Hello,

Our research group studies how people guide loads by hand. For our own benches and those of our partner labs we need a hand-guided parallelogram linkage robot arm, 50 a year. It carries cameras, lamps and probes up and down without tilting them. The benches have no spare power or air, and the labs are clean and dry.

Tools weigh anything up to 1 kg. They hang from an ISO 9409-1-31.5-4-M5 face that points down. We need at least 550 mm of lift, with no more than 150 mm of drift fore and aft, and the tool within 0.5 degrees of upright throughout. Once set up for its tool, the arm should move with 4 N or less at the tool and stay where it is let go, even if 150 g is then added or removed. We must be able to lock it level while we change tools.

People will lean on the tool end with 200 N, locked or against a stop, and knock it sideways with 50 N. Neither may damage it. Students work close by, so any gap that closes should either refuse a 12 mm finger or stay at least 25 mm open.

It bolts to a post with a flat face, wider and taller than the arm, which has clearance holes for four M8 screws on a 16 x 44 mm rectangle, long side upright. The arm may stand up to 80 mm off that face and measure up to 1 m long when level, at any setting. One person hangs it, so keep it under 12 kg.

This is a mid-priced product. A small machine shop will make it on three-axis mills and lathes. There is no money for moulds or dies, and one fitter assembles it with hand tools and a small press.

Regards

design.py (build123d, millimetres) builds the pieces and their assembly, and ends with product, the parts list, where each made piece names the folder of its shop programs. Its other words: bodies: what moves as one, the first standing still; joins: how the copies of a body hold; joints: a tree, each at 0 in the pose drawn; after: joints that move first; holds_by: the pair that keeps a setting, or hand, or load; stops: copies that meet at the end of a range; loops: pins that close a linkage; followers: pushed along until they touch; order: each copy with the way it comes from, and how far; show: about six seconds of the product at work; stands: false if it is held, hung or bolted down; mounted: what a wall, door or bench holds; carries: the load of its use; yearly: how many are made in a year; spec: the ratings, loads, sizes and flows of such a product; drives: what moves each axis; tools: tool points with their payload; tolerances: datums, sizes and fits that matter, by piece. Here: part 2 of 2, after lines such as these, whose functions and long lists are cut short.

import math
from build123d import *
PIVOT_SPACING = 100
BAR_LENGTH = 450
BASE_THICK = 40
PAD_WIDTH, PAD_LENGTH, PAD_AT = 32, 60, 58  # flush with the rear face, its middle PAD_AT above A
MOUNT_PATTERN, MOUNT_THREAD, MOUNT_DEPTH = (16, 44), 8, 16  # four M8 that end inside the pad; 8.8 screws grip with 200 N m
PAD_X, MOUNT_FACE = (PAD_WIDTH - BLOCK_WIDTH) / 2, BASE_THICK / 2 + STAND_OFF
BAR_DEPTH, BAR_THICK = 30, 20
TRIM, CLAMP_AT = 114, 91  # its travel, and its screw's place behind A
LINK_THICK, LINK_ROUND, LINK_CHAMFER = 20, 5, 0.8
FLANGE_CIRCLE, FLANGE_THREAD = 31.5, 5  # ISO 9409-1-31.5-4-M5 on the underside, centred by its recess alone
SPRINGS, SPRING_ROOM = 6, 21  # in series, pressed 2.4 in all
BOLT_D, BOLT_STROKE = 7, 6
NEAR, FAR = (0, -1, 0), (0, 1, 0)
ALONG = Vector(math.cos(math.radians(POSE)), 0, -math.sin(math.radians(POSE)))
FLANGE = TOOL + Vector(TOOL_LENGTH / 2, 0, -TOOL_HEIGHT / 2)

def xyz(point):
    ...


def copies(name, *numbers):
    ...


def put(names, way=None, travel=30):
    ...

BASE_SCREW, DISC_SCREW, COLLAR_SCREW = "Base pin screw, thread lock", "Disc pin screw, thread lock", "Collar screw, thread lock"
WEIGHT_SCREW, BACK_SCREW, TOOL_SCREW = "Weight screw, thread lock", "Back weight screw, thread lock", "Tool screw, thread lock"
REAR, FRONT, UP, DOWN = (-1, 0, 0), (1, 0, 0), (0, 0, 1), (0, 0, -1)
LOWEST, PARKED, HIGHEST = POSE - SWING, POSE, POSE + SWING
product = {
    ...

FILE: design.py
    "order": [  # a dab of grease keeps the thrust washers in place until their forks are over them
        put("Base block-1"),
        put("Friction plate-1", FAR, 60),
        put("Stop buffer-1", FRONT),
        put("Stop pin-1", FAR, 45),
        put(copies("Shutter", 1, 2), DOWN, 140),
        {"group": "lower bar", "steps": [
            put("Lower bar-1"), put(copies("Bush", 1, 3), NEAR), put("Bush-2", FAR),
            put(["Brake lining-1", "Thrust washer-1"], NEAR), put("Thrust washer-2", FAR)]},
        put("@lower bar", ALONG, 270),
        put(["Thrust bearing-1", "Thrust race-1"], FAR, 40),
        put("Brake piston-1", FAR, 40),
        put("Brake pin-1", NEAR, 65),
        put(["Parking plunger-1", "Parking bolt-1"], FAR),
        *[put(name, FAR) for name in (*copies("Disc spring", *range(1, SPRINGS + 1)), "Spring cap-1", f"{BASE_SCREW}-2")],
        {"group": "upper bar", "steps": [
            put("Upper bar-1"), put(copies("Bush", 4, 6), NEAR), put("Bush-5", FAR),
            put(copies("Thrust washer", 3, 5), NEAR), put(copies("Thrust washer", 4, 6), FAR)]},
        put("@upper bar", ALONG, 70),
        put("Base pin-1", NEAR, 50),
        put("Base cap-1", FAR),
        put(f"{BASE_SCREW}-1", FAR),
        put("Hood-1", UP, 40),
        put("Hood pin-1", FAR, 40),
        {"group": "head", "steps": [
            put("End link-1"), put(copies("Tool dowel", 1, 2), FRONT), put("Tool block-1", FRONT), put(copies(TOOL_SCREW, 1, 2), REAR, 70),
            put("Warning label-1", NEAR)]},
        put("@head", FRONT, 60),
        put(copies("End pin", 1, 2), NEAR),
        put(copies("End collar", 1, 2), FAR),
        put(f"{COLLAR_SCREW}-1", DOWN),
        put(f"{COLLAR_SCREW}-2", UP),
        {"group": "weight", "steps": [
            put("Counterweight-1"), put("Disc pin-1", NEAR), put("Tail slide-1", FAR, 40), put(f"{DISC_SCREW}-1", FAR, 45),
            put("Back weight-1", FAR), put(copies(BACK_SCREW, 1, 2), FAR)]},
        put("@weight", -ALONG, 190),
        *[put(name, FAR) for name in ("Weight washer-1", f"{WEIGHT_SCREW}-1")],
    ],
    "show": [
        {"move": {"lift": HIGHEST}, "seconds": 1.8},
        {"move": {"lift": LOWEST}, "seconds": 2},
        {"move": {"lift": PARKED}, "seconds": 1.1},
        {"move": {"park": BOLT_STROKE}, "seconds": 0.3},
        {"move": {"trim": TRIM}, "seconds": 1},
    ],
    "tolerances": {  # equal bars and equal pivot spacings keep the tool level
        **{name: {"general": "ISO 2768-mK", "datums": [[BAR_LENGTH / 2, BAR_THICK / 2, 0], [0, 0, 0]],
                  "features": [{"at": [0, 0, 0], "size": "H7"}, {"at": [BAR_LENGTH, 0, 0], "size": "H7", "position": 0.05}]} for name in ("Lower bar", "Upper bar")},
        **{name: {"general": "ISO 2768-mK", "datums": [seat, [0, 2 - thick / 2, 0]],
                  "features": [{"at": [0, 2 - thick / 2, 0], "size": "H7"}, {"at": [0, 2 - thick / 2, PIVOT_SPACING], "size": "H7", "position": 0.05}]}
           for name, thick, seat in (("Base block", BASE_THICK, [PAD_X, MOUNT_FACE, PAD_AT]), ("End link", LINK_THICK, [0, LINK_THICK / 2, PIVOT_SPACING / 2]))},
    },
    "stands": False,
    "mounted": ["Base block-1"],
    "spec": {
        "grams": 10000,
        "loads": [{"joint": "lift", "newtons": 200}, {"on": "Tool block-1", "newtons": 50, "way": xyz(FAR), "at": xyz(FLANGE)}],
        "mates": [["Base block-1", f"M{MOUNT_THREAD}"], ["Tool block-1", f"PCD {FLANGE_CIRCLE}"]],
    },
}
